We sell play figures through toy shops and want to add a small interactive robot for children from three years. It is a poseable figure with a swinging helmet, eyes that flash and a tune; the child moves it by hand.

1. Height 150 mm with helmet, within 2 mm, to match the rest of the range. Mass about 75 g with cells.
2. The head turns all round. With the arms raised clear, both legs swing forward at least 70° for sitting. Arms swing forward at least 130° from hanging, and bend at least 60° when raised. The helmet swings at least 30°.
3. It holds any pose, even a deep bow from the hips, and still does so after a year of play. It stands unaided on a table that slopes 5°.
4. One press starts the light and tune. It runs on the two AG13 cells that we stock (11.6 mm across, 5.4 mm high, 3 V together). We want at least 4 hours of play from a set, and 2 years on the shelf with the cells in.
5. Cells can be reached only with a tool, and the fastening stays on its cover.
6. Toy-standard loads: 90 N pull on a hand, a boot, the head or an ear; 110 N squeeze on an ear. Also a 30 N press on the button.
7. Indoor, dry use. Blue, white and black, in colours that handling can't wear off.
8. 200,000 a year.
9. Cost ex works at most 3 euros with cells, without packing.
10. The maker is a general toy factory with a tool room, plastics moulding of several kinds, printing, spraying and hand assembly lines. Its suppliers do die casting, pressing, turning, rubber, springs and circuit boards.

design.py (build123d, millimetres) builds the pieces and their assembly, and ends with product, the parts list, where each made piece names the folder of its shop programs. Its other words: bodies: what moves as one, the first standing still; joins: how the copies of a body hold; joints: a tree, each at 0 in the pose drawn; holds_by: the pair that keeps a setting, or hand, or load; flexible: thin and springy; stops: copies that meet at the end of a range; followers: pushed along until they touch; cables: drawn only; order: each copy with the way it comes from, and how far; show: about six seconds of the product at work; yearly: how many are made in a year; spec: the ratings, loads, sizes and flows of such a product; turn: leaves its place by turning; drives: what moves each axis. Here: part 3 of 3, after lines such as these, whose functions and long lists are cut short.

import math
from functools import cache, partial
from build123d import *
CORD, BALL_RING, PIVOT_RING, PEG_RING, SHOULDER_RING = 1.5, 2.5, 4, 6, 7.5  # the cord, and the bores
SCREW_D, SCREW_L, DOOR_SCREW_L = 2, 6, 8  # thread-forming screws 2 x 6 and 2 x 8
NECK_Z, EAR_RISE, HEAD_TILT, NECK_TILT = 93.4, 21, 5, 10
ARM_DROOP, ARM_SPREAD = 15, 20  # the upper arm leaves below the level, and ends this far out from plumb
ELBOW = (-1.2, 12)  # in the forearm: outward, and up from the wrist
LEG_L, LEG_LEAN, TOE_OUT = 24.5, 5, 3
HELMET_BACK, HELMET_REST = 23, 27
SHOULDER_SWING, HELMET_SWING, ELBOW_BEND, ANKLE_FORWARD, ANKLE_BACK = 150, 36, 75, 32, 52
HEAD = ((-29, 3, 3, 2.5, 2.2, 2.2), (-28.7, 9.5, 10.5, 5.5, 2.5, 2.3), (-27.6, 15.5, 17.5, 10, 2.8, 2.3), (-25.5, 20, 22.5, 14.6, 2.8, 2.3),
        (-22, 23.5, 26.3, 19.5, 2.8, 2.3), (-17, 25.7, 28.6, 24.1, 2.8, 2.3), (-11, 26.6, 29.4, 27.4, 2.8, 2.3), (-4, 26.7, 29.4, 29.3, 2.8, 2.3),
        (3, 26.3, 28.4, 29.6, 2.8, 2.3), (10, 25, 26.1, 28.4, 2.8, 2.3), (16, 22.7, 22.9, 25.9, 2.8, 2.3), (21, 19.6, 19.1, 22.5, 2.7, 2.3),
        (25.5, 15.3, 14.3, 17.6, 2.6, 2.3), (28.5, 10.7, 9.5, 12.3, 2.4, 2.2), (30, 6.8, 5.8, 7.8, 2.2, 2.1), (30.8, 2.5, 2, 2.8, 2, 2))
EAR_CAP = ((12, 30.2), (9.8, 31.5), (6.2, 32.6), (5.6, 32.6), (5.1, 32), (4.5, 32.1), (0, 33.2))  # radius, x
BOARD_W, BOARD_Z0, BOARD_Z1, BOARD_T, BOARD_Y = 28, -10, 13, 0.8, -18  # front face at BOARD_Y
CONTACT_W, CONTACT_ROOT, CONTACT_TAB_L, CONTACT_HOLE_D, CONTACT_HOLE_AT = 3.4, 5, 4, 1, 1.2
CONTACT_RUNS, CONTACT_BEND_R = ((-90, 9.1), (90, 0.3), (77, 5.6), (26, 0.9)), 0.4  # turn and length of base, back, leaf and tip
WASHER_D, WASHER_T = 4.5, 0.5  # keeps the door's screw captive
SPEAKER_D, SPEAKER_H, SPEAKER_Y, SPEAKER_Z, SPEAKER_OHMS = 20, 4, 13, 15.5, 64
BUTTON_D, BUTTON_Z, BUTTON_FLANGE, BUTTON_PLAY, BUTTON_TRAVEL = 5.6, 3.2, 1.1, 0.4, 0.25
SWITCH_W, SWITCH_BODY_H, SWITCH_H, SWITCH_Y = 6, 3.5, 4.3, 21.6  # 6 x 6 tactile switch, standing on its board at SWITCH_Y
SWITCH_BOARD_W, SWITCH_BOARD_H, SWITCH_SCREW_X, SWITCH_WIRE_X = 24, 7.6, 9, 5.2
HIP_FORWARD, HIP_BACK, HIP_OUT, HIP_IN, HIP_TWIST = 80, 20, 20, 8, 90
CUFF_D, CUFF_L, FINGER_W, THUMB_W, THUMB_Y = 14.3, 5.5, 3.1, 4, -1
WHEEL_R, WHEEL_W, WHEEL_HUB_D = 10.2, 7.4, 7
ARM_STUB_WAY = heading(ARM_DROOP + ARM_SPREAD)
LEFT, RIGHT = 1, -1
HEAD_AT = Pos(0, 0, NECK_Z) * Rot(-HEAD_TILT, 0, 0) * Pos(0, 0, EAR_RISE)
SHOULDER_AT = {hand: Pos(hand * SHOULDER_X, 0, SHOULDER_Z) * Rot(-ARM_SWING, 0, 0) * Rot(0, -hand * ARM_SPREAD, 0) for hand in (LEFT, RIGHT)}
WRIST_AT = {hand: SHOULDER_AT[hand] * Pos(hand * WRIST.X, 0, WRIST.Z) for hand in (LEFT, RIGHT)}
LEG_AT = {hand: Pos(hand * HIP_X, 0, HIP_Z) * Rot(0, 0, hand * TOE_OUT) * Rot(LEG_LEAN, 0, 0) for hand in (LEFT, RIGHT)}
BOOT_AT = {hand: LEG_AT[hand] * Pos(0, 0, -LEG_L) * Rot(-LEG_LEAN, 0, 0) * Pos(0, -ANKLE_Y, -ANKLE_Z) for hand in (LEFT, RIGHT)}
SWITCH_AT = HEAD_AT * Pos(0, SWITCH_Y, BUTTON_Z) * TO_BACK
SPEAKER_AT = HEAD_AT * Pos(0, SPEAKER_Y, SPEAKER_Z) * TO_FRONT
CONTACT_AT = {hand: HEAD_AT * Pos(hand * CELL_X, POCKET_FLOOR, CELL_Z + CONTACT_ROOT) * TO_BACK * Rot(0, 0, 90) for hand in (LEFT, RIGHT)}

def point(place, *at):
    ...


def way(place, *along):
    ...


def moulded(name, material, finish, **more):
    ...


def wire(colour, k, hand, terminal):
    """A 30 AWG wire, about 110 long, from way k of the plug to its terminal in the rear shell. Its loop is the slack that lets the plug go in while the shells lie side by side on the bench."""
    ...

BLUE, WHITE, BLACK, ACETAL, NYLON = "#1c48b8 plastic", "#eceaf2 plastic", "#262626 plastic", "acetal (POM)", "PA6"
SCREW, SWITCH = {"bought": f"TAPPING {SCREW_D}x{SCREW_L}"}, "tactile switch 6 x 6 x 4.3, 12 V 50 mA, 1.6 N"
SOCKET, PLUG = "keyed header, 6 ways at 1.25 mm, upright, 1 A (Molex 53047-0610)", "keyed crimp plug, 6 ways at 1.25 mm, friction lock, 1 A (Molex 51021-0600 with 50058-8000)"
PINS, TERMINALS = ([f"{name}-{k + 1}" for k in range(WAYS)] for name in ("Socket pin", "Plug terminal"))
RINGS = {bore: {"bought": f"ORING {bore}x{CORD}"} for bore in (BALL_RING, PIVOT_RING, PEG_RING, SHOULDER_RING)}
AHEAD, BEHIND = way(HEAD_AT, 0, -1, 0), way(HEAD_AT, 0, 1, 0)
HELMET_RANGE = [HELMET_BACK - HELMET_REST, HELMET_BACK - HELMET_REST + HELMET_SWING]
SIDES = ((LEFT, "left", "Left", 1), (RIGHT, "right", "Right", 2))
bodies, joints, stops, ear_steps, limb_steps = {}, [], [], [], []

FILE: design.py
for hand, name, Name, k in SIDES:
    arm, front, back, palm = f"Upper arm-{k}", f"{Name} forearm front-1", f"{Name} forearm back-1", f"{Name} hand-1"
    shank, outer, inner, other = f"Leg-{k}", f"{Name} boot outer-1", f"{Name} boot inner-1", "right" if hand == LEFT else "left"
    bodies |= {f"{name} upper arm": [arm, f"Shoulder O-ring-{k}"], f"{name} forearm": [front, back, f"Elbow screw-{k}", f"Elbow O-ring-{k}"], f"{name} hand": [palm, f"Wrist O-ring-{k}"],
               f"{name} leg": [shank], f"{name} boot": [outer, inner, f"Ankle screw-{k}", f"Toe screw-{k}", f"Ankle O-ring-{k}"]}
    # On these balls, turn swings the limb fore and aft, lean spreads it, and tilt is about the upright. The ranges hold one at a time; together they fill a rounded opening
    joints += [
        {"name": f"{name} shoulder", "type": "ball", "on": "torso", "moves": f"{name} upper arm", "at": point(SHOULDER_AT[hand], 0, 0, 0), "axis": [1, 0, 0],
         "range": {"turn": [-SHOULDER_SWING, SHOULDER_SWING], "tilt": [-10, 10], "lean": sorted((0, hand * 2 * ARM_DROOP))}, "holds_by": [f"Shoulder O-ring-{k}", "Torso front-1"]},
        {"name": f"{name} elbow", "type": "hinge", "on": f"{name} upper arm", "moves": f"{name} forearm", "at": point(WRIST_AT[hand], hand * ELBOW[0], 0, ELBOW[1]),
         "axis": way(WRIST_AT[hand], 0, hand, 0), "range": [0, ELBOW_BEND], "after": {f"{name} shoulder.turn": -80}, "holds_by": [f"Elbow O-ring-{k}", arm]},
        {"name": f"{name} wrist", "type": "hinge", "on": f"{name} forearm", "moves": f"{name} hand", "at": point(WRIST_AT[hand], 0, 0, 0), "axis": way(WRIST_AT[hand], 0, 0, hand),
         "holds_by": [f"Wrist O-ring-{k}", front]},
        {"name": f"{name} hip", "type": "ball", "on": "torso", "moves": f"{name} leg", "at": point(LEG_AT[hand], 0, 0, 0), "axis": [1, 0, 0],
         "range": {"turn": [-HIP_FORWARD - LEG_LEAN, HIP_BACK - LEG_LEAN], "tilt": [-HIP_TWIST, HIP_TWIST], "lean": sorted((-hand * HIP_IN, hand * HIP_OUT))},
         "after": {"left shoulder.turn": -80, "right shoulder.turn": -80, f"{other} hip.turn": -HIP_FORWARD - LEG_LEAN}, "holds_by": [f"Hip O-ring-{k}", shank], "lifted": True},
        {"name": f"{name} ankle", "type": "hinge", "on": f"{name} leg", "moves": f"{name} boot", "at": point(LEG_AT[hand], 0, 0, -LEG_L), "axis": way(LEG_AT[hand], 1, 0, 0),
         "range": [LEG_LEAN - ANKLE_FORWARD, LEG_LEAN + ANKLE_BACK], "holds_by": [f"Ankle O-ring-{k}", shank], "lifted": True}]
    stops += [{"joint": f"{name} elbow", "at": at, "between": [arm, front]} for at in (0, ELBOW_BEND)]
    stops += [{"joint": f"{name} ankle", "at": at, "between": [shank, outer]} for at in (LEG_LEAN - ANKLE_FORWARD, LEG_LEAN + ANKLE_BACK)]
    behind, inward = way(WRIST_AT[hand], 0, 1, 0), way(BOOT_AT[hand], -hand, 0, 0)
    # The O-rings are drawn free, and are stretched over ball and bead as they go on
    ear_steps += [
        {"group": f"{name} ear", "steps": [{"put": [f"Ear cap-{k}"]}, {"put": [f"Ear O-ring-{k}"], "from": [-hand, 0, 0], "travel": 12}]},
        {"put": [f"@{name} ear"], "from": [hand, 0, 0], "travel": 15}]
    limb_steps += [
        {"group": f"{name} arm", "steps": [
            {"put": [front]},
            {"group": f"{name} hand", "steps": [{"put": [palm]}, {"put": [f"Wrist O-ring-{k}"], "from": way(WRIST_AT[hand], 0, 0, 1), "travel": 8}]},
            {"group": f"{name} shoulder", "steps": [{"put": [arm]}, {"put": [f"Shoulder O-ring-{k}"], "from": way(SHOULDER_AT[hand], -hand * ARM_STUB_WAY.X, 0, -ARM_STUB_WAY.Z), "travel": 8}]},
            *({"put": [copy], "from": behind, "travel": 25} for copy in (f"@{name} shoulder", f"Elbow O-ring-{k}", f"@{name} hand", back, f"Elbow screw-{k}"))]},
        {"put": [f"@{name} arm"], "from": [0, 1, 0], "travel": 40},
        {"group": f"{name} leg", "steps": [{"put": [outer]}, *({"put": copies, "from": inward, "travel": 25} for copies in ([shank], [f"Ankle O-ring-{k}"], [inner], [f"Ankle screw-{k}", f"Toe screw-{k}"]))]},
        {"put": [f"@{name} leg"], "from": [0, 1, 0], "travel": 50}]

product = {
    "name": "Poseable mini robot with light and sound",
    "yearly": 200000,
    "pieces": {
        **moulded("Torso front", "ABS", BLUE), **moulded("Torso back", "ABS", BLUE), **moulded("Neck post", ACETAL, BLACK),
        **moulded("Face shell", "ABS", WHITE), **moulded("Rear head shell", "ABS", WHITE, set=True), **moulded("Visor", "PC", "#5a3226 clear plastic"),
        **moulded("Left cheek", "ABS", BLUE), **moulded("Right cheek", "ABS", BLUE), **moulded("Helmet", "ABS", BLUE), **moulded("Ear cap", "ABS", BLUE),
        **moulded("Eye mask", "ABS", "#4e3630 plastic"), **moulded("Button", "ABS", BLUE), **moulded("Cell door", "ABS", WHITE, set=True),
        **moulded("Upper arm", NYLON, BLACK), **moulded("Leg", NYLON, BLACK),
        **moulded("Left forearm front", "ABS", WHITE), **moulded("Left forearm back", "ABS", WHITE), **moulded("Left hand", "PVC", BLACK),
        **moulded("Right forearm front", "ABS", WHITE), **moulded("Right forearm back", "ABS", WHITE), **moulded("Right hand", "PVC", BLACK),
        **moulded("Left boot outer", "ABS", BLUE), **moulded("Left boot inner", "ABS", BLUE),
        **moulded("Right boot outer", "ABS", BLUE), **moulded("Right boot inner", "ABS", BLUE),
        "Sound board": {"folder": "sound_board", "material": "FR4", "finish": "green plastic"},
        "Switch board": {"folder": "switch_board", "material": "FR4", "finish": "green plastic"},
        "Cell contact": {"folder": "cell_contact", "material": "phosphor bronze", "finish": "nickel", "flexible": True},
        "Cell bridge": {"folder": "cell_bridge", "material": "steel DC01", "finish": "nickel"},
        "Torso screw": SCREW, "Head screw": SCREW, "Board screw": SCREW, "Switch screw": SCREW, "Elbow screw": SCREW, "Ankle screw": SCREW, "Toe screw": SCREW,
        "Door screw": {"bought": f"TAPPING {SCREW_D}x{DOOR_SCREW_L}"},
        "Retaining washer": {"bought": f"nylon retaining washer for a {SCREW_D} mm screw, {WASHER_D} x {WASHER_T}", "finish": "white plastic", "material": NYLON, "grams": 0.01},
        "Neck O-ring": RINGS[BALL_RING], "Hip O-ring": RINGS[BALL_RING], "Elbow O-ring": RINGS[PIVOT_RING], "Ankle O-ring": RINGS[PIVOT_RING],
        "Ear O-ring": RINGS[PEG_RING], "Wrist O-ring": RINGS[PEG_RING], "Shoulder O-ring": RINGS[SHOULDER_RING],
        "Board socket": {"bought": SOCKET, "finish": "white plastic", "material": NYLON, "grams": 0.1},
        "Socket pin": {"bought": SOCKET, "finish": "nickel", "material": "phosphor bronze", "grams": 0.004},
        "Harness plug": {"bought": PLUG, "finish": "white plastic", "material": NYLON, "grams": 0.06},
        "Plug terminal": {"bought": PLUG, "finish": "nickel", "material": "phosphor bronze", "grams": 0.01},
        "Eye LED": {"bought": "LED 3", "finish": "red plastic"},
        "Cell": {"bought": "alkaline button cell AG13 (LR44) 1.5 V 130 mAh", "finish": "nickel", "material": "steel", "grams": 1.9},
        "Speaker": {"bought": f"film speaker {SPEAKER_D} x {SPEAKER_H}, {SPEAKER_OHMS} ohm 0.25 W", "finish": "black plastic", "material": "steel", "grams": 2.2},
        "Switch body": {"bought": SWITCH, "finish": "black plastic", "material": NYLON, "grams": 0.2},
        "Switch plunger": {"bought": SWITCH, "finish": "black plastic", "material": NYLON, "grams": 0.03},
    },
    "bodies": {
        "torso": ["Torso front-1", "Torso back-1", "Neck post-1"],
        "head": ["Face shell-1", "Rear head shell-1", "Visor-1", "Left cheek-1", "Right cheek-1", "Eye mask-1", "Sound board-1", "Speaker-1", "Switch board-1", "Switch body-1",
                 "Board socket-1", *PINS, "Harness plug-1", *TERMINALS, "Cell bridge-1", "Cell door-1", "Door screw-1", "Retaining washer-1", "Neck O-ring-1", *(f"Head screw-{k}" for k in (1, 2, 3, 4)),
                 *(f"{name}-{k}" for name in ("Ear cap", "Ear O-ring", "Eye LED", "Board screw", "Switch screw", "Cell contact", "Cell") for k in (1, 2))],
        "helmet": ["Helmet-1"],
        "button": ["Button-1"],
        "plunger": ["Switch plunger-1"],
        **bodies,
    },
    "joins": [
        ["Eye mask-1", "Face shell-1", "glue"], ["Visor-1", "Eye mask-1", "glue"], ["Visor-1", "Face shell-1", "glue"],
        ["Left cheek-1", "Face shell-1", "glue"], ["Right cheek-1", "Face shell-1", "glue"],
        ["Ear cap-1", "Left cheek-1", "glue"], ["Ear cap-2", "Right cheek-1", "glue"], ["Speaker-1", "Rear head shell-1", "glue"],
        ["Eye LED-1", "Sound board-1", "solder"], ["Eye LED-2", "Sound board-1", "solder"], ["Switch body-1", "Switch board-1", "solder"],
        *([pin, "Sound board-1", "solder"] for pin in PINS), ["Harness plug-1", "Board socket-1", "press"],
        ["Rear head shell-1", "Cell contact-1", "stake"], ["Rear head shell-1", "Cell contact-2", "stake"], ["Cell door-1", "Cell bridge-1", "stake"],
    ],
    "joints": [
        {"name": "neck", "type": "ball", "on": "torso", "moves": "head", "at": [0, 0, NECK_Z], "axis": [0, 0, 1],
         "range": {"turn": [-180, 180], "tilt": [-NECK_TILT, NECK_TILT], "lean": [-NECK_TILT - HEAD_TILT, NECK_TILT - HEAD_TILT]}, "holds_by": ["Neck O-ring-1", "Neck post-1"]},
        {"name": "helmet", "type": "hinge", "on": "head", "moves": "helmet", "at": point(HEAD_AT, 0, 0, 0), "axis": [1, 0, 0], "range": HELMET_RANGE, "holds_by": ["Ear O-ring-1", "Helmet-1"]},
        {"name": "button", "type": "slide", "on": "head", "moves": "button", "at": point(SWITCH_AT, 0, 0, SWITCH_H), "axis": AHEAD, "range": [-BUTTON_PLAY, BUTTON_TRAVEL], "holds_by": "hand"},
        # The switch's own dome spring returns the plunger, and the button to within its play
        {"name": "switch", "type": "slide", "on": "head", "moves": "plunger", "at": point(SWITCH_AT, 0, 0, SWITCH_H), "axis": AHEAD, "range": [0, BUTTON_TRAVEL],
         "holds_by": ["Switch plunger-1", "Switch body-1"]},
        *joints,
    ],
    "drives": [],  # every axis is set by hand
    "followers": [{"joint": "switch", "between": ["Switch plunger-1", "Button-1"], "toward": -1}],
    "stops": [
        *({"joint": "helmet", "at": at, "between": ["Helmet-1", "Ear cap-1"]} for at in HELMET_RANGE),
        {"joint": "button", "at": -BUTTON_PLAY, "between": ["Button-1", "Rear head shell-1"]},
        {"joint": "switch", "at": BUTTON_TRAVEL, "between": ["Switch plunger-1", "Switch body-1"]},
        *stops,
    ],
    # One rail: 3 V from two AG13 cells in series, with about 10 ohm inside; 5 uA asleep, about 20 mA on average while it plays and 55 mA at most. The red and black wires bring it to the plug.
    # The voice chip drives the two LEDs on the board, and the 64 ohm speaker from its two PWM outputs by the white pair; the yellow pair leads to the switch that wakes it.
    # With both eyes lit and the speaker full on, the chip, which needs 2.0 V, keeps 2.45 V on new cells and 2.15 V at 1.3 V a cell.
    # A MOSFET blocks cells that are put in the wrong way, and drops only millivolts.
    # There is no fuse: shorted, these cells give about 0.3 A. No wire crosses a joint. The six wires are soldered in the open rear shell, each pair under a dab of hot melt, and end in one keyed plug.
    "cables": [
        *(wire(colour, k, hand, point(CONTACT_AT[hand], 0, 0, 0.2 - CONTACT_BEND_R - CONTACT_TAB_L)) for colour, k, hand in (("red", 0, LEFT), ("black", 1, RIGHT))),
        *(wire("white", k, LEFT, point(SPEAKER_AT, 6.8, v, 2.4)) for k, v in ((2, 2), (3, -2))),
        *(wire("yellow", k, hand, point(SWITCH_AT, hand * SWITCH_WIRE_X, 0, -BOARD_T)) for k, hand in ((4, LEFT), (5, RIGHT))),
    ],
    "order": [
        {"put": ["Torso front-1"]},
        {"group": "head", "steps": [
            {"put": ["Face shell-1"]},
            {"put": ["Eye mask-1"], "from": AHEAD, "travel": 25},
            {"put": ["Visor-1"], "from": AHEAD, "travel": 20},
            {"group": "sound board", "steps": [{"put": ["Sound board-1"]}, {"put": ["Eye LED-1", "Eye LED-2"], "from": AHEAD, "travel": 10}, {"put": ["Board socket-1", *PINS], "from": BEHIND, "travel": 10}]},
            {"put": ["@sound board"], "from": BEHIND, "travel": 30},
            {"put": ["Board screw-1", "Board screw-2"], "from": BEHIND, "travel": 30},
            {"put": ["Left cheek-1", "Right cheek-1", "Neck post-1"], "from": BEHIND, "travel": 35},
            {"group": "rear shell", "steps": [
                {"put": ["Rear head shell-1"]},
                {"put": ["Cell contact-1", "Cell contact-2"], "from": BEHIND, "travel": 25},
                {"put": ["Neck O-ring-1"], "from": AHEAD, "travel": 15},
                {"put": ["Button-1"], "from": AHEAD, "travel": 35},
                {"group": "switch board", "steps": [{"put": ["Switch board-1"]}, {"put": ["Switch body-1", "Switch plunger-1"], "from": BEHIND, "travel": 10}]},
                {"put": ["@switch board"], "from": AHEAD, "travel": 30},
                {"put": ["Switch screw-1", "Switch screw-2"], "from": AHEAD, "travel": 30},
                {"put": ["Speaker-1"], "from": AHEAD, "travel": 20}]},
            {"put": ["Harness plug-1", *TERMINALS], "from": BEHIND, "travel": 40},  # on its wires, with the rear shell lying beside the face
            {"put": ["@rear shell"], "from": BEHIND, "travel": 45},
            {"put": [f"Head screw-{k}" for k in (1, 2, 3, 4)], "from": BEHIND, "travel": 50},
            {"put": ["Helmet-1"], "from": way(Rot(-HELMET_BACK, 0, 0), 0, 0, 1), "travel": 55},
            *ear_steps]},
        {"put": ["@head"], "from": [0, 1, 0], "travel": 50},
        *limb_steps,
        {"group": "back", "steps": [{"put": ["Torso back-1"]}, {"put": ["Hip O-ring-1", "Hip O-ring-2"], "from": [0, -1, 0], "travel": 15}]},
        {"put": ["@back"], "from": [0, 1, 0], "travel": 40},
        {"put": ["Torso screw-1", "Torso screw-2", "Torso screw-3"], "from": [0, 1, 0], "travel": 35},
        {"put": ["Cell-1", "Cell-2"], "from": BEHIND, "travel": 25},
        {"group": "door", "steps": [
            {"put": ["Cell door-1"]},
            {"put": ["Cell bridge-1"], "from": AHEAD, "travel": 10},
            {"put": ["Door screw-1"], "from": BEHIND, "travel": 20},
            {"put": ["Retaining washer-1"], "from": AHEAD, "travel": 10}]},
        {"put": ["@door"], "from": BEHIND, "travel": 20},  # the captive screw is turned in as the door goes home
    ],
    "show": [
        {"move": {"button": BUTTON_TRAVEL}, "seconds": 0.3},
        {"light": True, "move": {"button": 0, "neck.turn": 35, "helmet": 20}, "seconds": 0.9},
        {"move": {"left shoulder.turn": -100, "right shoulder.turn": -80, "helmet": 0}, "seconds": 0.9},
        {"move": {"left elbow": 45, "right elbow": 45, "left wrist": 120, "right wrist": 120, "neck.turn": -25}, "seconds": 1},
        {"move": {"left hip.turn": -40, "left ankle": -10}, "seconds": 0.6},
        {"move": {"left hip.turn": 0, "left ankle": 0, "neck.turn": 0}, "seconds": 0.6},
        {"move": {"right hip.turn": -40, "right ankle": -10, "neck.lean": -8}, "seconds": 0.6},
        {"move": {"right hip.turn": 0, "right ankle": 0, "neck.lean": 0, "left elbow": 0, "right elbow": 0}, "seconds": 0.6},
        {"move": {"left shoulder.turn": 0, "right shoulder.turn": 0, "left wrist": 0, "right wrist": 0}, "seconds": 0.9},
    ],
    "spec": {"size": [None, None, 150], "grams": 75, "volts": 3, "loads": [
        {"on": "Left hand-1", "newtons": 90, "way": way(WRIST_AT[LEFT], 0, 0, -1), "at": point(WRIST_AT[LEFT], 0, 0, -CUFF_L)},
        {"on": "Left boot outer-1", "newtons": 90, "way": way(LEG_AT[LEFT], 0, 0, -1), "at": point(LEG_AT[LEFT], WHEEL_W / 2, 0, -LEG_L)},
        {"on": "Face shell-1", "newtons": 90, "way": way(HEAD_AT, 0, 0, 1), "at": point(HEAD_AT, 0, 0, HEAD[-1][0])},
        {"on": "Ear cap-1", "newtons": 90, "way": [1, 0, 0], "at": point(HEAD_AT, EAR_CAP[-1][1], 0, 0)},
        {"on": "Ear cap-2", "newtons": 110, "way": [1, 0, 0], "at": point(HEAD_AT, -EAR_CAP[-1][1], 0, 0)},
        {"joint": "button", "newtons": 30}]},
}
